**Kick-off: magnetic separation rack for sixteen 1.5 mL tubes**

Molecular biology labs use magnetic beads to clean up DNA and protein. They need an unpowered bench rack that draws the beads to the tube wall while the liquid is pipetted off, then lets them mix back in. The field must come and go while the tubes stay where they are.

**Use**
- Sixteen snap-cap tubes: body 10.5 to 10.8 mm under the rim, rim 13 x 1.2 mm, length 39 to 40.6 mm, conical over the last 18 mm.
- Samples of 10 µL to 1 mL, cleared within 30 s. At least 0.45 T at the magnet surface facing every tube.
- Pellet and pipette tip in view.
- Tubes held without rattle, yet in or out with under 5 N. Caps are shut by thumb, with up to 70 N along the tube.
- Removing or restoring the field takes under 10 N by hand. Whatever comes off must not go back wrongly.
- The magnets stay in place when the rack is stood on end.

**Limits**
- Without tubes: 210 mm long, 50 mm wide, 45 mm high, 350 g.
- From a -20 °C freezer to an 80 °C oven.
- Wiped with water and 70% ethanol. No autoclaving.

**Business**
We plan 5,000 a year. This is a premium product: feel and long life come before the last saving, but hand fitting must stay short. We have our own machining, sheet-metal and assembly shops, and regular suppliers of castings, mouldings, extrusions, turned parts, springs, magnets, printing and surface finishing.

The designer's answer:

**What the brief comes down to**

Bead capture depends on the distance from magnet to tube wall, so the tube's cone sets the geometry. Four load cases matter: 70 N down a tube, under 5 N to pull one out, under 10 N to move the magnets, and the magnets' own weight with the rack on end.

**Arranging sixteen tubes round the field**

1. **Two rows of eight, 22 mm apart.** In one row, even touching 13 mm rims take 16 x 13 = 208 mm, which leaves 1 mm at each end within 210 mm and no room for fingers. At 22 mm pitch there is 9 mm between rims for fingers.

2. **One magnet bar between the rows.** Each magnet assembly has two poles, and each pole serves a tube. A separate bar for each row, with the same magnets behind every place, needs 32 discs instead of 16. That adds 16 x 4.2 = 67 g of magnets and about 30 g of moulding, and takes a 280 g rack to about 377 g. Side by side in the middle, two bars make it 55 mm wide. Outside the rows, they hide the pellets.

3. **The bar slides out lengthwise.** Lowering a 22.7 mm bar clear of the cones would add about that much height and break the 45 mm limit. Sliding needs only a straight track.

4. **The tubes lean outward by 10°.** A full-size cone has a half-angle of about 12.4°. Beside an upright tube, the gap would grow by 12 x tan 12.4° = 2.6 mm over a 12 mm magnet. With the lean it grows by 0.5 mm, from 0.5 mm at the magnet's top to 1.0 mm at its bottom. The lean also spreads opposite mouths apart.

**Getting 0.45 T from stock magnets**

5. **Pairs of 12 x 5 mm N45M discs.** With a remanence of 1.35 T, one disc gives 0.675 x 5/√(5² + 6²) = 0.43 T at its face, which misses the target. A second disc behind it, across a 1.2 mm shoulder, adds 0.11 T and makes 0.54 T. The pair pulls itself onto the shoulder, which sets both faces flush with the bar's sides. A single thick magnet would have nothing to seat against.

**A frame that is also the track**

6. **One hollow extrusion in 6063-T6.** Roof, floor track, hanging keel, tube gutters and feet all run the full length, so one die makes them in line. Steel would attract the bar. Plastic at about 1.2 g/cm³ against 2.7 would make a lighter rack, which lifts even more easily as a tube is pulled.

7. **Roof and gutters.** The roof slopes are 2.5 mm thick and tilted 10°, so the collar holes are square to them. Each tube tip stands on a gutter floor 5.1 mm above the bench, beside the edge of a foot rib, so the cap load goes almost straight down.

8. **Windows 182.4 mm long.** They leave four legs, 3.8 mm long and 4.6 mm thick. The sill slopes outward at 30°, so the tip can be seen from roughly 20° to 60° above the bench.

9. **Unequal channels key the bar.** Both have 45° flanks, but the floor flat is 8.0 mm wide and the keel's is 6.2 mm. Upside down, the bar's wide foot is 0.6 mm too high for the keel. Otherwise the magnets could go in 5.3 mm too high.

**Holding tubes that vary by 0.3 mm**

10. **Sprung polypropylene collars.** A plain hole that clears a 10.8 mm tube lets a 10.5 mm one rattle. The collar's bore is 10.9 mm at its lower end. Six ribs on three fingers reach in to 10.45 mm, so a 10.8 mm tube spreads each finger by 0.18 mm. I estimate 9 N of grip, or 2.7 N of drag at a friction of 0.3. Barbs snap under the roof, so there are no screws or glue.

**Keeping the bar home without a separate latch**

11. **Two spring leaves in the bar's cover.** Each carries a pad that rubs under the keel and rises into a notch when the magnets line up with the tubes. A bought spring plunger would need a tapped hole that traps liquid.
    - Each leaf is 6.0 x 1.6 mm, with 16 mm from root to the near edge of the pad's flat crest. Bent 0.8 mm at 1.6 GPa, it pushes with 3 x 1600 x 2.05 x 0.8/16³ = 1.9 N.
    - Strain is 1.5 x 1.6 x 0.8/16² = 0.75%. In the notch the leaf is free, so it does not creep in storage.
    - On 22° ramps at a friction of 0.2, the two pads let go at about 3.8 N, including drag in the track.

**Making it at 5,000 a year**

- **Frame:** extrude and saw. Mill the ends, notches and roof holes while the section is closed and stiff. Then mill the windows over a wedge mandrel in the track, which carries the jaws' load. Tumble and anodise. The window corners have a 2 mm radius for the cutter.
- **Collar, 80,000 a year:** injection mould in four cavities. The slots widen downward at 5° so that their blades shut cleanly, and the barbs' sides slope at 45° so that one pair of slides frees them.
- **Magnet bar:** injection mould in copolyester, which takes ethanol. It is a trough cored from above, with the magnet seats on side slides. The gate sits in a 1.35 mm deep well, clear of the track.
- **Bar cover:** injection mould in copolyester, parted on its long middle plane, so the slits under the leaves need no slides.
- **Bought:** nickel-plated magnets. Users supply the tubes.

**Putting it together**

1. Check the frame for burrs in the track.
2. Push in sixteen collars until the barbs click.
3. Bond the cover to the bar's rim.
4. In a non-magnetic jig, coat the seats with epoxy, check polarity and press in eight discs. Guide the other eight in from the far side, wipe and cure.
5. Measure the field at all sixteen poles.
6. Slide the bar in until the pads seat, then try tubes in the places.

**Verdict on each target**

A thumb pressing straight down on a cap's tab acts up to 4.5 mm outside the feet and can tip the rack. Feet at the 50 mm limit would barely pass the tab's end, 20.4 + 4.5 = 24.9 mm from the middle, so the instructions tell users to steady the rack with the other hand while shutting caps. Before release, 70 N straight down on the tab has to be tested that way.

| Target | Verdict |
|---|---|
| 16 tubes; 210 x 50 x 45 mm | Met: 190 x 43.8 x 40.5 mm, over the collar flanges |
| 350 g | Met by calculation: about 280 g |
| 0.45 T | Met by calculation: 0.54 T at the centre of each pole; every pole is measured |
| 30 s, 10 µL to 1 mL | To be tested. 10 µL barely reaches the magnet's lower edge, and 1 mL stands well above its top |
| Pellet and tip in view | Met through the windows, looking down, with each row seen from its own side |
| Field removed with tubes in place | To be tested. Nominal clearance is 0.37 mm, and the bar's play under the keel can use most of it. The tolerances have to be added up first; if they close the gap, the rows must move outward |
| Tube force under 5 N, no rattle | To be tested; 2.7 N estimated on a 10.8 mm tube |
| 70 N on a cap | Met on the tube's axis: its line meets the bench 7.3 mm from the middle, inside the feet at 20.4 mm, and the tip stands 0.1 mm from a foot rib on a 3.4 mm floor. Parallel to it from the cap's tab, the line of force still meets the bench inside the feet, but the side load on the collar is to be tested |
| Bar under 10 N | Met by calculation: 3.8 N |
| Cannot go back wrongly | Met: upside down, it stops at the mouth |
| Magnets stay, rack on end | Met by calculation: the bar weighs 0.95 N, and the ramps alone hold 2 x 1.9 x tan 22° = 1.5 N |
| -20 to 80 °C | To be tested; polypropylene turns brittle in the cold |
| Water and 70% ethanol | Met by the choice of materials; bleach attacks the anodising |
| Short hand fitting | Not shown: collars, discs, bonding and field readings have to be timed on a pilot batch |
| Long life | Not shown: the leaves' fatigue and the pads' wear need a cycle test, with the number of strokes agreed with the buyer |

**Trade-offs and open points**

- Pulling out a tube can lift the rack, most easily from an end place, at about 2.8 x 95/172 = 1.5 N, so the other hand must hold the frame. That is less than the 2.7 N drag, and outweighing it would take about 500 g. This stays open: the drag must drop below 1.5 N, or the buyer must agree to two-handed use. Shutting caps needs that agreement either way.
- The bar is pushed from one end before it can be pinched at the other. The space between opposite tubes is only 11.9 mm wide, narrower than most adult fingertips, and begins about 13 mm inside the frame's end. If so short a push doesn't let users pinch the bar, it needs a pull, which isn't in the model yet.
- There is no end stop. The last pad clicks into the far notch at 150 mm of travel as a warning.
- Opposite caps meet if both are opened past about 110°. Turning the tubes avoids it.

design.py (build123d, millimetres) builds the pieces and their assembly, and ends with product, the parts list, where each made piece names the folder of its shop programs. Its other words: bodies: what moves as one, the first standing still; joins: how the copies of a body hold; joints: a tree, each at 0 in the pose drawn; holds_by: the pair that keeps a setting, or hand, or load; loose: taken away before the rest moves; flexible: thin and springy; followers: pushed along until they touch; order: each copy with the way it comes from, and how far; show: about six seconds of the product at work; comes_out: pulls right out; bends: pressed aside as the other moves; limbs: a latch, tab or flap that bends as part of its piece; carries: the load of its use; yearly: how many are made in a year; spec: the ratings, loads, sizes and flows of such a product.

FILE: design.py
"""Magnetic separation rack: sixteen 1.5 mL tubes lean against a magnet bar that slides out."""
from math import cos, radians, sin, tan

from build123d import *


# Frame: one hollow extrusion; y and z are measured from the middle of its underside
LENGTH, WIDTH, HEIGHT = 190, 43.8, 39.8
LEAN = 10  # of the roof slopes and the tubes
RIDGE_W, ROOF_T, WALL_T = 10.4, 2.5, 4.6
KNEE_Z, ROOT_Y, LEDGE_Y = 20, 17.2, 12.5  # the walls curve in from the knee to the toe outside, the ledge inside
BASE_W, BASE_R, TOE_H, TOE_SLOPE = 40.8, 1.5, 3, 30
FOOT_W, FOOT_H, INNER_FOOT_Y = 2.8, 1.7, 10
RAIL_Z, LIP_Z, RAILS_W = 6.7, 26.5, 11.8  # crests of the floor's rails and of the keel's lips
TRACK_W, TRACK_LEAD = 10.6, 0.5  # between the crests, where the 45 degree flanks start; mouth chamfer
FLOOR_Z, CEILING_Z = 5.4, 28.7
GUTTER_Y, GUTTER_Z, GUTTER_W, GUTTER_FLARE = 8.3, 5.1, 3.6, 0.8
NECK_W, NECK_Z, HIP_W, HIP_Z, KEEL_R = 7, 33.5, 12.4, 29.3, 1.5
EDGE_R = 0.6  # along the eaves
DIE_R = 0.4  # on the section's other corners
WINDOW_L, WINDOW_R = 182.4, 2
PLACES, PITCH = 8, 22
ROW_Y = 14
HOLE_D, HOLE_LEAD = 12.6, 0.3
NOTCH_X, NOTCH_DEPTH = 75, 0.9  # two ramped notches in the keel take the bar's pads
NOTCH_D, NOTCH_L, RAMP_L, RAMP_ANGLE = 10, 2, 3, 22  # of the notches and the pads alike

FLANGE_D, FLANGE_T, FLANGE_R, MOUTH_R, ROOT_R = 15, 1, 0.4, 0.5, 0.3
BORE_D, SKIRT_T, SKIRT_L = 10.9, 0.7, 8
LAND_D, LAND_L, LAND_LEAD = HOLE_D + 0.08, 0.8, 0.4  # tight in the roof, while the fingers below stand free
FINGERS, SLOT_W, SLOT_FLARE = 3, 2.6, 5
SLOT_TOP = 1.2
RIB_R, RIB_TOP, RIB_LEAD, GRIP_D = 0.4, 4.2, 3, 10.45  # two ribs a finger press on tubes of 10.5 to 10.8
BARB_D, BARB_W, BARB_PLAY = HOLE_D + 0.8, 2.5, 0.3  # a square step that catches 0.4 under the thickest roof
BARB_CREST, BARB_RAMP = 0.3, 2.4
DRAFT = 0.6  # of the mouldings

# Magnet bar, a trough closed by its cover: z = 0 is its underside
BAR_L, BAR_H, BAR_R = 189, 22.7, 2
BAR_W = 11.2
FOOT_BEVEL, TOP_BEVEL = 1.3, 2.6  # upside down, the wide foot is 0.6 too high to pass under the keel
NOSE_L, NOSE_DROP = 3.5, 1.7  # flats and bevels taper at both ends and steer the bar into the track
MAGNET_D, MAGNET_Z, MAGNET_EDGE = 12, 8.7, 0.2
MAGNET_L = 5  # N45M (to 100 C), in pairs that pull each other onto the shoulder: 0.54 T at each face
SHOULDER_D, SHOULDER_T = 8, 1.2  # sets both faces of a pair flush with the bar's sides
SEAT_D, CRUSH_RIBS, CRUSH_R, CRUSH_D, CRUSH_LEAD = 12.4, 4, 0.5, 11.9, 0.15  # ribs centre each magnet
SLEEVE_T = 1.3  # walls each seat off from the hollow
CORE_W, CORE_R, BAR_WALL = 6.2, 0.8, 2.3  # cored from above
WELL_D, WELL_SLOPE = 4.5, 31  # sinks the gate clear of the track; shaped to the 118 degree drill that trims it

# Bar cover, in the bar's coordinates; its two spring leaves keep the magnets in line with the tubes
COVER_T, GLUE_GAP = 3.2, 0.1  # bonded all round on the rim and in its rebates
TONGUE_X, TONGUE_L, TONGUE_W, TONGUE_H = 71, 40, 8, 1.3
LEAF_L, LEAF_T, LEAF_GAP = 17, 1.6, 1.2  # root to pad; pressed flush, a leaf lands on the closed floor under it
PAD_BITE = 0.8  # the pad rubs along the keel and rests unstrained in its notch

# 1.5 mL snap-cap microtube, at the full size of the standard: z = 0 is the top of the rim, the hinge lies toward +y
TUBE_L, TUBE_D, TUBE_BORE, RIM_D, RIM_T = 40, 10.8, 9, 13, 1.2
CONE_L, CONE_ANGLE, TIP_R = 18, 12.5, 1.8
CAP_T, CAP_GAP, TAB_Y, TAB_FLANK = 1.2, 0.2, 9.8, 20
PLUG_L, PLUG_WALL, BEAD_D, BEAD_Z = 2.4, 0.8, 9.1, 0.9  # the bead seals in the bore
HINGE_Y, HINGE_W, STRAP_T = 10.2, 4.5, 0.7


def rise(run, angle):
    return run * tan(radians(angle))


def roof_z(y, depth=0):
    """Height of a roof slope at y, or of a plane that deep under it."""
    return HEIGHT - rise(y - RIDGE_W / 2, LEAN) - depth / cos(radians(LEAN))


def toe_z(y):
    """Height of the base's slope, which is also the window sill."""
    return TOE_H + rise(BASE_W / 2 - y, TOE_SLOPE)


PLACE_X = [(i - (PLACES - 1) / 2) * PITCH for i in range(PLACES)]
MOUTH_D = BORE_D + 2 * rise(SKIRT_L + FLANGE_T, DRAFT)
SKIRT_D, SKIRT_END_D = BORE_D + 2 * (SKIRT_T + rise(SKIRT_L, DRAFT)), BORE_D + 2 * SKIRT_T
FLOOR_W, CEILING_W = TRACK_W - 2 * (RAIL_Z - FLOOR_Z), TRACK_W - 2 * (CEILING_Z - LIP_Z)
BAR_Z = RAIL_Z + (BAR_W - TRACK_W) / 2 - FOOT_BEVEL  # the bevels ride on the flanks, which centre the bar
RIM_Z, PAD_Z = BAR_H - COVER_T, CEILING_Z - BAR_Z + PAD_BITE
WELL_DEPTH = rise(WELL_D / 2, WELL_SLOPE)
LEAF_W, LEAF_ROOT, LEAF_TIP = BAR_W - 2 * TOP_BEVEL, NOTCH_X - LEAF_L, NOTCH_X + NOTCH_L / 2 + RAMP_L
RIM_UP = TUBE_L - TIP_R - (roof_z(ROW_Y) - GUTTER_Z - TIP_R) / cos(radians(LEAN))  # tip on the gutter's floor


def seat(x, side):
    """A tube place on the roof: z along the tube, y toward the ridge; side -1 is the front row."""
    return Pos(x, side * ROW_Y, roof_z(ROW_Y)) * Rot(X=-side * LEAN) * Rot(Z=90 + side * 90)


def point(place, x, y, z):
    return list((place * Pos(x, y, z)).position)


def tube_axis(side):
    return [0, side * sin(radians(LEAN)), cos(radians(LEAN))]


def leaf_box(way, room=0.2):
    """The room round a spring leaf of the cover; way -1 is the left one."""
    x0, x1 = sorted((way * LEAF_ROOT, way * LEAF_TIP))
    return [[x0 - room, -LEAF_W / 2 - room, BAR_H - LEAF_T - room], [x1 + room, LEAF_W / 2 + room, PAD_Z + room]]


SEATS = [seat(x, side) for side in (-1, 1) for x in PLACE_X]
MAGNET_SEATS = [Pos(x, side * SHOULDER_T / 2, MAGNET_Z) * Rot(X=-side * 90) for side in (-1, 1) for x in PLACE_X]
FRONT_TUBE, BACK_TUBE = (seat(PLACE_X[-1], side) * Pos(Z=RIM_UP) for side in (-1, 1))


def frame_section():
    side, inside, toe = WIDTH / 2, WIDTH / 2 - WALL_T, BASE_W / 2
    foot_in, foot_out = INNER_FOOT_Y - FOOT_W / 2, INNER_FOOT_Y + FOOT_W / 2
    gutter_in, gutter_out = GUTTER_Y - GUTTER_W / 2, GUTTER_Y + GUTTER_W / 2
    root = (ROOT_Y, toe_z(ROOT_Y))
    with BuildSketch() as section:
        with BuildLine():  # feet, toe, wall and roof
            FilletPolyline((0, FOOT_H), (foot_in, FOOT_H), (foot_in, 0), (foot_out, 0), (foot_out, FOOT_H),
                           (toe - FOOT_W, FOOT_H), (toe - FOOT_W, 0), (toe, 0), (toe, TOE_H), root, radius=DIE_R)
            TangentArc((side, KNEE_Z), root, tangent=(0, -1))
            FilletPolyline((side, KNEE_Z), (side, roof_z(side)), (RIDGE_W / 2, HEIGHT), radius=EDGE_R)
            Polyline((RIDGE_W / 2, HEIGHT), (0, HEIGHT), (0, FOOT_H))
        make_face()
        with BuildLine():  # the void: track, rail, gutter, ledge, wall, roof and keel
            FilletPolyline((0, FLOOR_Z), (FLOOR_W / 2, FLOOR_Z), (TRACK_W / 2, RAIL_Z), (RAILS_W / 2, RAIL_Z),
                           (gutter_in, GUTTER_Z), (gutter_out, GUTTER_Z), (gutter_out + GUTTER_FLARE, RAIL_Z),
                           (LEDGE_Y, RAIL_Z), radius=DIE_R)
            TangentArc((inside, KNEE_Z), (LEDGE_Y, RAIL_Z), tangent=(0, -1))
            FilletPolyline((inside, KNEE_Z), (inside, roof_z(inside, ROOF_T)), (NECK_W / 2, roof_z(NECK_W / 2, ROOF_T)),
                           (NECK_W / 2, NECK_Z), (HIP_W / 2, HIP_Z), (RAILS_W / 2, LIP_Z), (TRACK_W / 2, LIP_Z),
                           (CEILING_W / 2, CEILING_Z), (0, CEILING_Z), radius=[DIE_R] + 3 * [KEEL_R] + 3 * [DIE_R])
            Line((0, CEILING_Z), (0, FLOOR_Z))
        make_face(mode=Mode.SUBTRACT)
        mirror(about=Plane.YZ)
    return section.sketch


def bevelled(width, bottom, top, lower_bevel, upper_bevel):
    """The section of the bar or of its track."""
    with BuildSketch() as section:
        with Locations((0, (bottom + top) / 2)):
            Rectangle(width, top - bottom)
        chamfer(section.vertices().group_by(Axis.Y)[0], lower_bevel)
        chamfer(section.vertices().group_by(Axis.Y)[-1], upper_bevel)
    return section.sketch


def detents(crest):
    """Both notches, or both pads: a round crest at that height, with a ramp on either side."""
    flat, fall = NOTCH_L / 2, rise(RAMP_L, RAMP_ANGLE)
    with BuildPart() as humps:
        for x, drop in ((-flat - RAMP_L, fall), (-flat, 0), (flat, 0), (flat + RAMP_L, fall)):
            with BuildSketch(Plane.YZ.offset(NOTCH_X + x)), Locations((0, crest - drop - NOTCH_D / 2)):
                Circle(NOTCH_D / 2)
        loft(ruled=True)
        mirror(about=Plane.YZ)
    return humps.part


def make_frame():
    with BuildPart() as frame:
        with BuildSketch(Plane.YZ):
            add(frame_section())
        extrude(amount=LENGTH / 2, both=True)
        # Side windows, flush with the roof's underside and the slope of the base
        with BuildPart(mode=Mode.SUBTRACT) as windows:
            inner, outer = GUTTER_Y, WIDTH / 2 + 1
            with BuildSketch(Plane.YZ):
                Polygon((inner, toe_z(inner)), (outer, toe_z(outer)),
                        (outer, roof_z(outer, ROOF_T)), (inner, roof_z(inner, ROOF_T)), align=None)
            extrude(amount=WINDOW_L / 2, both=True)
            fillet(windows.edges().filter_by(Plane.YZ).filter_by(Axis.Z, reverse=True), WINDOW_R)
            mirror(about=Plane.XZ)
        # Collar holes, square to the slopes
        with Locations(SEATS):
            CounterSinkHole(HOLE_D / 2, HOLE_D / 2 + HOLE_LEAD, depth=ROOF_T + 1, counter_sink_angle=90)
        # Rounded corners of the base
        with BuildSketch():
            with GridLocations(LENGTH, BASE_W, 2, 2):
                Rectangle(2 * BASE_R, 2 * BASE_R)
            with GridLocations(LENGTH - 2 * BASE_R, BASE_W - 2 * BASE_R, 2, 2):
                Circle(BASE_R, mode=Mode.SUBTRACT)
        extrude(amount=toe_z(ROOT_Y), mode=Mode.SUBTRACT)
        # Lead-in at both mouths of the track
        for way in (Plane.YZ, Plane.YZ.rotated((0, 0, 180))):
            with BuildSketch(way.offset(LENGTH / 2 - TRACK_LEAD)) as mouth:
                width = 2 * GUTTER_Y
                add(bevelled(width, FLOOR_Z, CEILING_Z, (width - FLOOR_W) / 2, (width - CEILING_W) / 2))
                fillet(mouth.vertices(), DIE_R)
            extrude(amount=TRACK_LEAD, taper=-45, mode=Mode.SUBTRACT)
        add(detents(CEILING_Z + NOTCH_DEPTH), mode=Mode.SUBTRACT)
    return frame.part


def collar_slots():
    """The slots that part the skirt into spring fingers."""
    slot_r = SLOT_W / 2
    with BuildPart() as slot:
        with BuildSketch(Plane.YZ):
            with BuildLine():
                top = CenterArc((0, -SLOT_TOP - slot_r), slot_r, 0, 180)
                flare = slot_r + rise(SKIRT_L - SLOT_TOP - slot_r, SLOT_FLARE)
                Polyline(top @ 0, (flare, -SKIRT_L), (-flare, -SKIRT_L), top @ 1)
            make_face()
        extrude(amount=FLANGE_D / 2, dir=(1, 0, 0))
    with BuildPart() as slots, PolarLocations(0, FINGERS, start_angle=180):
        add(slot.part)
    return slots.part


def make_collar():
    catch_z = -ROOF_T - BARB_PLAY
    with BuildPart() as collar:
        with BuildSketch(Plane.XZ) as profile:
            neck = LAND_L + LAND_LEAD
            Polygon((BORE_D / 2, -SKIRT_L), (SKIRT_END_D / 2, -SKIRT_L), (SKIRT_D / 2 - rise(neck, DRAFT), -neck),
                    (LAND_D / 2, -LAND_L), (LAND_D / 2, 0), (FLANGE_D / 2, 0), (FLANGE_D / 2, FLANGE_T),
                    (MOUTH_D / 2, FLANGE_T), align=None)
            fillet(profile.vertices().group_by(Axis.Y)[-1].sort_by(Axis.X)[0], MOUTH_R)
            fillet(profile.vertices().group_by(Axis.Y)[-1].sort_by(Axis.X)[-1], FLANGE_R)
            fillet(profile.vertices().sort_by_distance((LAND_D / 2, 0))[0], ROOT_R)
        revolve(axis=Axis.Z)
        add(collar_slots(), mode=Mode.SUBTRACT)
        # A barb on each finger, its sides sloped at 45 degrees
        with BuildPart(mode=Mode.PRIVATE) as barb:
            with BuildSketch(Plane.XZ):
                root, crest_z = SKIRT_END_D / 2, catch_z - BARB_CREST
                Polygon((root, catch_z), (root, crest_z - BARB_RAMP), (BARB_D / 2, crest_z), (BARB_D / 2, catch_z), align=None)
            revolve(axis=Axis.Z)
            with BuildSketch(), Locations((BARB_D / 2 - BARB_W / 2, 0)):
                RegularPolygon(BARB_W, 4)
            extrude(amount=-SKIRT_L, mode=Mode.INTERSECT)
        with PolarLocations(0, FINGERS):
            add(barb.part)
        # Grip ribs
        with BuildPart(mode=Mode.PRIVATE) as rib:
            with BuildSketch(Plane.XZ):
                Polygon((0, -RIB_TOP), (0, -SKIRT_L), (RIB_R, -SKIRT_L),
                        (RIB_R - rise(SKIRT_L - RIB_TOP - RIB_LEAD, DRAFT), -RIB_TOP - RIB_LEAD),
                        (RIB_R / 4, -RIB_TOP), align=None)
            revolve(axis=Axis.Z)
        with PolarLocations(GRIP_D / 2 + RIB_R, 2 * FINGERS, start_angle=90 / FINGERS):
            add(rib.part)
    return collar.part


def bar_outside():
    """Bar and cover as one block."""
    end = BAR_L / 2
    with BuildPart() as block:
        for x, drop in ((-end, NOSE_DROP), (NOSE_L - end, 0), (end - NOSE_L, 0), (end, NOSE_DROP)):
            with BuildSketch(Plane.YZ.offset(x)):
                add(bevelled(BAR_W, drop, BAR_H - drop, FOOT_BEVEL, TOP_BEVEL))
        loft(ruled=True)
        # Rounded ends, drafted from the middle
        with BuildSketch() as plan:
            corner_x = end - rise(BAR_W / 2, DRAFT)
            Polygon((end, 0), (corner_x, BAR_W / 2), (-corner_x, BAR_W / 2),
                    (-end, 0), (-corner_x, -BAR_W / 2), (corner_x, -BAR_W / 2), align=None)
            fillet(plan.vertices().filter_by(lambda v: abs(v.Y) > 1), BAR_R)
        extrude(amount=BAR_H, mode=Mode.INTERSECT)
    return block.part


def gate_well():
    with BuildPart() as well:
        Cone(WELL_D / 2, 0, WELL_DEPTH, align=(Align.CENTER, Align.CENTER, Align.MIN))
    return well.part


def bar_hollow():
    """The room under the cover, which a sleeve crosses at each pair of magnets."""
    with BuildPart() as hollow:
        with BuildSketch(Plane.XY.offset(RIM_Z)):
            Rectangle(BAR_L - 2 * BAR_WALL, CORE_W)
        extrude(amount=BAR_WALL - RIM_Z, taper=DRAFT)
        with BuildSketch(mode=Mode.PRIVATE) as sleeve:
            with BuildLine():
                top = CenterArc((0, MAGNET_Z), SEAT_D / 2 + SLEEVE_T, DRAFT, 180 - 2 * DRAFT)
                foot = (top @ 0).X + rise((top @ 0).Y, DRAFT)
                Polyline(top @ 0, (foot, 0), (-foot, 0), top @ 1)
            make_face()
        with BuildSketch(Plane.XZ), GridLocations(PITCH, 0, PLACES, 1):
            add(sleeve.sketch)
        extrude(amount=BAR_W / 2, both=True, mode=Mode.SUBTRACT)
        fillet(hollow.edges().group_by(Axis.Z)[0].filter_by(Axis.Y), CORE_R)
        fillet(hollow.edges().filter_by(Axis.Y, reverse=True) - hollow.edges().group_by(Axis.Z)[-1], CORE_R / 2)
        # The floor rises over the gate well, so the wall stays even
        with Locations((0, 0, BAR_WALL)):
            add(gate_well(), mode=Mode.SUBTRACT)
        # Rebates for the cover's tongues
        with BuildSketch(Plane.XY.offset(RIM_Z)), GridLocations(2 * TONGUE_X, 0, 2, 1):
            RectangleRounded(TONGUE_L + 2 * GLUE_GAP, TONGUE_W + 2 * GLUE_GAP, 3 * GLUE_GAP)
        extrude(amount=-TONGUE_H)
    return hollow.part


def make_magnet_bar():
    depth, up = (BAR_W - SHOULDER_T) / 2, (Align.CENTER, Align.CENTER, Align.MIN)
    with BuildPart() as bar:
        add(bar_outside())
        split(bisect_by=Plane.XY.offset(RIM_Z), keep=Keep.BOTTOM)
        add(bar_hollow(), mode=Mode.SUBTRACT)
        add(gate_well(), mode=Mode.SUBTRACT)
        # Magnet seats with crush ribs, back to back on one shoulder
        with BuildPart(mode=Mode.PRIVATE) as pocket:
            Cylinder(SEAT_D / 2, depth, align=up)
            with BuildPart(mode=Mode.SUBTRACT) as ribs:
                with PolarLocations(CRUSH_D / 2 + CRUSH_R, CRUSH_RIBS):
                    Cylinder(CRUSH_R, depth, align=up)
                chamfer(ribs.edges().group_by(Axis.Z)[-1], CRUSH_LEAD)
            Cylinder(SHOULDER_D / 2, SHOULDER_T)
        with Locations(MAGNET_SEATS):
            add(pocket.part, mode=Mode.SUBTRACT)
    return bar.part


def make_bar_cover():
    slit_h, slit_end = COVER_T - LEAF_T, LEAF_TIP + LEAF_GAP
    with BuildPart() as cover:
        with BuildSketch(Plane.XZ), Locations((0, RIM_Z + COVER_T)):  # drafted from its middle plane
            Rectangle(LENGTH, 2 * COVER_T)
        extrude(amount=BAR_W, both=True, taper=DRAFT)
        add(bar_outside(), mode=Mode.INTERSECT)
        # Two tongues locate the cover and are the floors under its leaves
        with BuildSketch(Plane.XZ), Locations((-TONGUE_X, RIM_Z), (TONGUE_X, RIM_Z)):
            Rectangle(TONGUE_L, 2 * TONGUE_H)
        extrude(amount=TONGUE_W / 2, both=True, taper=DRAFT)
        # The bevels run out beside each leaf
        with BuildSketch(Plane.XY.offset(RIM_Z)):
            Polygon((LEAF_ROOT - LEAF_GAP, LEAF_W / 2), (slit_end, LEAF_W / 2), (slit_end + NOSE_L, BAR_W / 2),
                    (LEAF_ROOT - LEAF_GAP - NOSE_L, BAR_W / 2), align=None)
            mirror(about=Plane.XZ)
            mirror(about=Plane.YZ)
        extrude(amount=COVER_T, mode=Mode.SUBTRACT)
        # A slit under each leaf and round its tip, open to both sides for rinsing
        with BuildSketch(Plane.XZ):
            with BuildLine():
                root = CenterArc((LEAF_ROOT, RIM_Z + slit_h / 2), slit_h / 2, 90, 180)
                Polyline(root @ 1, (slit_end, RIM_Z), (slit_end, BAR_H), (LEAF_TIP, BAR_H), (LEAF_TIP, RIM_Z + slit_h), root @ 0)
            make_face()
            mirror(about=Plane.YZ)
        extrude(amount=BAR_W / 2, both=True, taper=-DRAFT, mode=Mode.SUBTRACT)
        # Pads
        with BuildPart():
            add(detents(PAD_Z))
            with Locations((0, 0, PAD_Z)):
                Box(BAR_L, LEAF_W, 2 * (PAD_Z - BAR_H), mode=Mode.INTERSECT)
    return cover.part


def make_magnet():
    with BuildPart() as magnet:
        Cylinder(MAGNET_D / 2, MAGNET_L, align=(Align.CENTER, Align.CENTER, Align.MIN))
        chamfer(magnet.edges().filter_by(GeomType.CIRCLE), MAGNET_EDGE)
    return magnet.part


def hinge_strap(half):
    """The upper (Keep.TOP) or lower half of the tube's folded strap."""
    height = RIM_T + CAP_GAP + CAP_T
    with BuildPart() as strap:
        with BuildSketch(Plane.YZ):
            with Locations((HINGE_Y / 2, CAP_GAP / 2)):
                RectangleRounded(HINGE_Y, height, STRAP_T)
                SlotOverall(HINGE_Y - 2 * STRAP_T, height - 2 * STRAP_T, mode=Mode.SUBTRACT)
        extrude(amount=HINGE_W / 2, both=True)
        Cylinder(TUBE_D / 2, 2 * height, mode=Mode.SUBTRACT)
        split(bisect_by=Plane.XY.offset(CAP_GAP / 2), keep=half)
    return strap.part


def make_tube():
    shoulder_z, tip_z = CONE_L - TUBE_L, TIP_R - TUBE_L
    with BuildPart() as tube:
        with BuildSketch(Plane.XZ):
            with BuildLine():
                outer = CenterArc((0, tip_z), TIP_R, -90, 90 - CONE_ANGLE)
                inner = CenterArc((0, tip_z), TIP_R - (TUBE_D - TUBE_BORE) / 2, -90, 90 - CONE_ANGLE)
                Polyline(outer @ 1, (TUBE_D / 2, shoulder_z), (TUBE_D / 2, -RIM_T), (RIM_D / 2, -RIM_T), (RIM_D / 2, 0),
                         (TUBE_BORE / 2, 0), (TUBE_BORE / 2, shoulder_z), inner @ 1)
                Line(outer @ 0, inner @ 0)
            make_face()
        revolve(axis=Axis.Z)
        add(hinge_strap(Keep.BOTTOM))
    return tube.part


def make_cap():
    with BuildPart() as cap:
        with BuildSketch(Plane.XY.offset(CAP_GAP)):  # lid with its thumb tab
            with BuildLine():
                back = CenterArc((0, 0), RIM_D / 2, -TAB_FLANK, 180 + 2 * TAB_FLANK)
                tab_x = (back @ 0).X - rise(TAB_Y + (back @ 0).Y, TAB_FLANK)
                Polyline(back @ 0, (tab_x, -TAB_Y), (-tab_x, -TAB_Y), back @ 1)
            make_face()
        extrude(amount=CAP_T)
        with BuildSketch(Plane.XZ):  # sealing plug
            inner, neck = TUBE_BORE / 2 - PLUG_WALL, TUBE_BORE / 2 - CAP_GAP
            Polygon((inner, CAP_GAP), (inner, -PLUG_L), (neck, -PLUG_L), (BEAD_D / 2, -BEAD_Z), (neck, CAP_GAP), align=None)
        revolve(axis=Axis.Z)
        add(hinge_strap(Keep.TOP))
    return cap.part


if __name__ == "__main__":
    collar, magnet, tube, cap = make_collar(), make_magnet(), make_tube(), make_cap()
    assembly = Compound(children=[
        Location() * make_frame(),  # Frame-1
        *[place * collar for place in SEATS],  # Collar
        Pos(Z=BAR_Z) * make_magnet_bar(),  # Magnet bar-1
        Pos(Z=BAR_Z) * make_bar_cover(),  # Bar cover-1
        *[Pos(Z=BAR_Z) * place * magnet for place in MAGNET_SEATS],  # Magnet
        FRONT_TUBE * tube,  # Tube-1
        FRONT_TUBE * cap,  # Cap-1
        BACK_TUBE * tube,  # Tube-2
        BACK_TUBE * cap,  # Cap-2
    ])

COLLARS = [f"Collar-{i + 1}" for i in range(2 * PLACES)]
FRONT_COLLAR, BACK_COLLAR = COLLARS[PLACES - 1], COLLARS[-1]  # those with a tube
MAGNETS = [f"Magnet-{i + 1}" for i in range(2 * PLACES)]
MICROTUBE = {"bought": "1.5 mL snap-cap microtube", "material": "PP medical", "finish": "clear", "prop": True}
LEAVES = {"left leaf": -1, "right leaf": 1}
FIRST_PAD, LAST_PAD = LENGTH / 2 - NOTCH_X, LENGTH / 2 + NOTCH_X  # the bar's travel when each pad passes the mouth
PARKED = 2 * NOTCH_X  # the last pad clicks into the far notch, so the bar does not run out unawares
BAR_PUSH = 25  # a fingertip pushes the bar this far, until its other end can be pinched
PINCH_X, BAR_AXIS_Z = PLACE_X[-1] + PITCH / 2, BAR_Z + BAR_H / 2
TUBE_OUT, CAP_OPEN, CAP_FLAT = 36, 100, 180
TUBE_DRAG = 2.7  # newtons: the three fingers of a collar that sits tight in the roof grip a tube with 9 N
CAP_OPENING = [[0, 0], [2, 15], [6, 10], [10, 0.5], [CAP_OPEN, 0.5]]
TUBE_ACT = {"joint": "front tube.slide", "grip": "Tube-1", "at": point(FRONT_TUBE, RIM_D / 2, 0, -RIM_T / 2), "hold": "Frame-1",
            "by": [[FRONT_COLLAR, "Tube-1"]], "source": "worked"}
FRONT_CAP_ACT, BACK_CAP_ACT = (
    {"joint": joint, "grip": f"Cap-{n}", "at": point(place, 0, -TAB_Y, CAP_GAP + CAP_T / 2), "hold": f"Tube-{n}",
     "by": [[f"Cap-{n}", f"Tube-{n}"]], "source": "usual for a snap cap"}
    for joint, n, place in (("front cap", 1, FRONT_TUBE), ("back cap", 2, BACK_TUBE)))
BAR_ACT = {"joint": "bar", "grip": "Magnet bar-1", "hold": "Frame-1",
           "by": [["Bar cover-1", "Frame-1"], ["Magnet bar-1", "Frame-1"]], "source": "worked"}

product = {
    "name": "16-place magnetic separation rack for 1.5 mL tubes",
    "yearly": 5000,
    "pieces": {
        "Frame": {"folder": "frame", "material": "aluminium 6063-T6", "finish": "aluminium"},
        "Collar": {"folder": "collar", "material": "PP", "finish": "white plastic", "flexible": True},
        "Magnet bar": {"folder": "magnet_bar", "material": "copolyester", "finish": "white plastic"},
        "Bar cover": {"folder": "bar_cover", "material": "copolyester", "finish": "white plastic"},
        "Magnet": {"bought": f"MAGNET {MAGNET_D}x{MAGNET_L}", "material": "magnet NdFeB", "finish": "nickel", "grams": 4.2},
        "Tube": {**MICROTUBE, "grams": 0.8},
        "Cap": {**MICROTUBE, "grams": 0.2},
    },
    "bodies": {"frame": ["Frame-1", *COLLARS], "bar": ["Magnet bar-1", "Bar cover-1", *MAGNETS],
               "front tube": ["Tube-1"], "front cap": ["Cap-1"], "back tube": ["Tube-2"], "back cap": ["Cap-2"]},
    "joins": [[name, "Frame-1", "snap"] for name in COLLARS]
             + [[name, "Magnet bar-1", "glue"] for name in ["Bar cover-1", *MAGNETS]],
    "joints": [
        # The bar leaves at either end; the pads of its cover hold it in the keel's notches
        {"name": "bar", "type": "slide", "on": "frame", "moves": "bar", "at": [0, 0, BAR_AXIS_Z],
         "axis": [1, 0, 0], "range": [-LENGTH, LENGTH], "comes_out": True, "holds_by": ["Bar cover-1", "Frame-1"]},
        {"name": "front tube", "type": "turn-slide", "on": "frame", "moves": "front tube", "at": point(FRONT_TUBE, 0, 0, -RIM_UP),
         "axis": tube_axis(-1), "range": [0, TUBE_OUT], "loose": True, "holds_by": [FRONT_COLLAR, "Tube-1"]},
        {"name": "back tube", "type": "turn-slide", "on": "frame", "moves": "back tube", "at": point(BACK_TUBE, 0, 0, -RIM_UP),
         "axis": tube_axis(1), "range": [0, TUBE_OUT], "loose": True, "holds_by": [BACK_COLLAR, "Tube-2"]},
        # A cap opens flat
        {"name": "front cap", "type": "hinge", "on": "front tube", "moves": "front cap", "at": point(FRONT_TUBE, 0, HINGE_Y, CAP_GAP / 2),
         "axis": [-1, 0, 0], "range": [0, CAP_FLAT], "holds_by": ["Cap-1", "Tube-1"]},
        {"name": "back cap", "type": "hinge", "on": "back tube", "moves": "back cap", "at": point(BACK_TUBE, 0, HINGE_Y, CAP_GAP / 2),
         "axis": [1, 0, 0], "range": [0, CAP_FLAT], "holds_by": ["Cap-2", "Tube-2"]},
    ],
    "bends": [[FRONT_COLLAR, "Tube-1"], [BACK_COLLAR, "Tube-2"]],
    "limbs": [{"name": name, "of": "Bar cover-1", "box": leaf_box(way), "at": [way * LEAF_ROOT, 0, BAR_H - LEAF_T / 2],
               "axis": [0, way, 0], "range": [0, 4]} for name, way in LEAVES.items()],
    "followers": [{"joint": name, "between": [name, "Frame-1"], "toward": -1} for name in LEAVES],
    "order": [
        {"put": ["Frame-1"]},
        {"put": COLLARS[:PLACES], "from": tube_axis(-1), "travel": 2 * SKIRT_L},
        {"put": COLLARS[PLACES:], "from": tube_axis(1), "travel": 2 * SKIRT_L},
        {"group": "loaded bar", "steps": [
            {"put": ["Magnet bar-1"]},
            {"put": ["Bar cover-1"], "from": [0, 0, 1], "travel": BAR_H},
            {"put": MAGNETS[:PLACES], "from": [0, -1, 0], "travel": BAR_W},
            {"put": MAGNETS[PLACES:], "from": [0, 1, 0], "travel": BAR_W}]},
        {"put": ["@loaded bar"], "from": [1, 0, 0], "travel": LENGTH + 10},
        {"put": ["Tube-1", "Cap-1"], "from": tube_axis(-1), "travel": TUBE_L},
        {"put": ["Tube-2", "Cap-2"], "from": tube_axis(1), "travel": TUBE_L},
    ],
    "show": [
        {"move": {"bar": LENGTH}, "seconds": 1.4},  # field off: the beads mix
        {"move": {"bar": 0}, "seconds": 1.4},  # field on: the beads gather
        {"move": {"front cap": CAP_OPEN, "back cap": CAP_OPEN}, "seconds": 0.8},
        {"move": {"front cap": 0, "back cap": 0}, "seconds": 0.8},
        {"move": {"front tube.slide": TUBE_OUT, "back tube.slide": TUBE_OUT}, "seconds": 0.8},
        {"move": {"front tube.slide": 0, "back tube.slide": 0}, "seconds": 0.8},
    ],
    "carries": [{"on": ["Tube-1"], "newtons": 70}],  # a thumb shutting a cap
    "spec": {
        "size": [LENGTH, None, None], "grams": 301, "range_c": [-20, 80],
        "mates": [["Tube-1", "tube 1.5"]],
        "wetted": ["Tube-1", "Cap-1", "Tube-2", "Cap-2"], "meets": ["water", "ethanol"],
        "acts": [
            {"act": "lift", "mate": "bench", "from": 0, "to": 50, "grip": "Frame-1", "at": [0, -WIDTH / 2, roof_z(WIDTH / 2, 1)],
             "by": ["weight"], "curve": [[0, 0], [1, 2.8], [50, 2.8]], "source": "worked"},
            {**TUBE_ACT, "act": "tube into hole", "from": TUBE_OUT, "to": 0,
             "curve": [[TUBE_OUT, 0], [9, 0], [8, TUBE_DRAG], [0, TUBE_DRAG]]},
            {**BAR_ACT, "act": "slide the magnet bar in", "from": LENGTH, "to": 0, "at": [BAR_L / 2, 0, BAR_AXIS_Z],
             "curve": [[LENGTH, 0.3], [LAST_PAD + 3, 0.3], [LAST_PAD + 1, 2], [LAST_PAD, 1.2], [PARKED + 2, 1.2], [PARKED, 0.3],
                       [PARKED - 2, 2], [PARKED - 3, 1.2], [FIRST_PAD + 3, 1.2], [FIRST_PAD + 1, 2.9], [FIRST_PAD, 2.1],
                       [2, 2.1], [0, 0.3]]},
            {**FRONT_CAP_ACT, "act": "snap cap open", "from": 0, "to": CAP_OPEN, "curve": CAP_OPENING},
            {**BACK_CAP_ACT, "act": "snap cap open", "from": 0, "to": CAP_OPEN, "curve": CAP_OPENING},
            {**FRONT_CAP_ACT, "act": "snap cap close", "from": CAP_OPEN, "to": 0,
             "curve": [[CAP_OPEN, 0.2], [10, 0.5], [5, 25], [2, 15], [0, 30]]},
            {**BAR_ACT, "act": "push the magnet bar from its seat", "from": 0, "to": BAR_PUSH, "at": [-BAR_L / 2, 0, BAR_AXIS_Z],
             "curve": [[0, 0.3], [2, 3.8], [3, 2.1], [FIRST_PAD, 2.1], [FIRST_PAD + 2, 1.2], [BAR_PUSH, 1.2]]},
            {**BAR_ACT, "act": "pull the magnet bar out", "from": BAR_PUSH, "to": LENGTH, "at": [PINCH_X, -BAR_W / 2, BAR_AXIS_Z],
             "curve": [[BAR_PUSH, 1.2], [PARKED - 2, 1.2], [PARKED, 0.3], [PARKED + 2, 2], [PARKED + 3, 1.2], [LAST_PAD, 1.2],
                       [LAST_PAD + 2, 0.3], [LENGTH, 0.3]]},
            {**TUBE_ACT, "act": "tube from hole", "from": 0, "to": TUBE_OUT,
             "curve": [[0, TUBE_DRAG], [8, TUBE_DRAG], [9, 0], [TUBE_OUT, 0]]},
        ],
    },
}
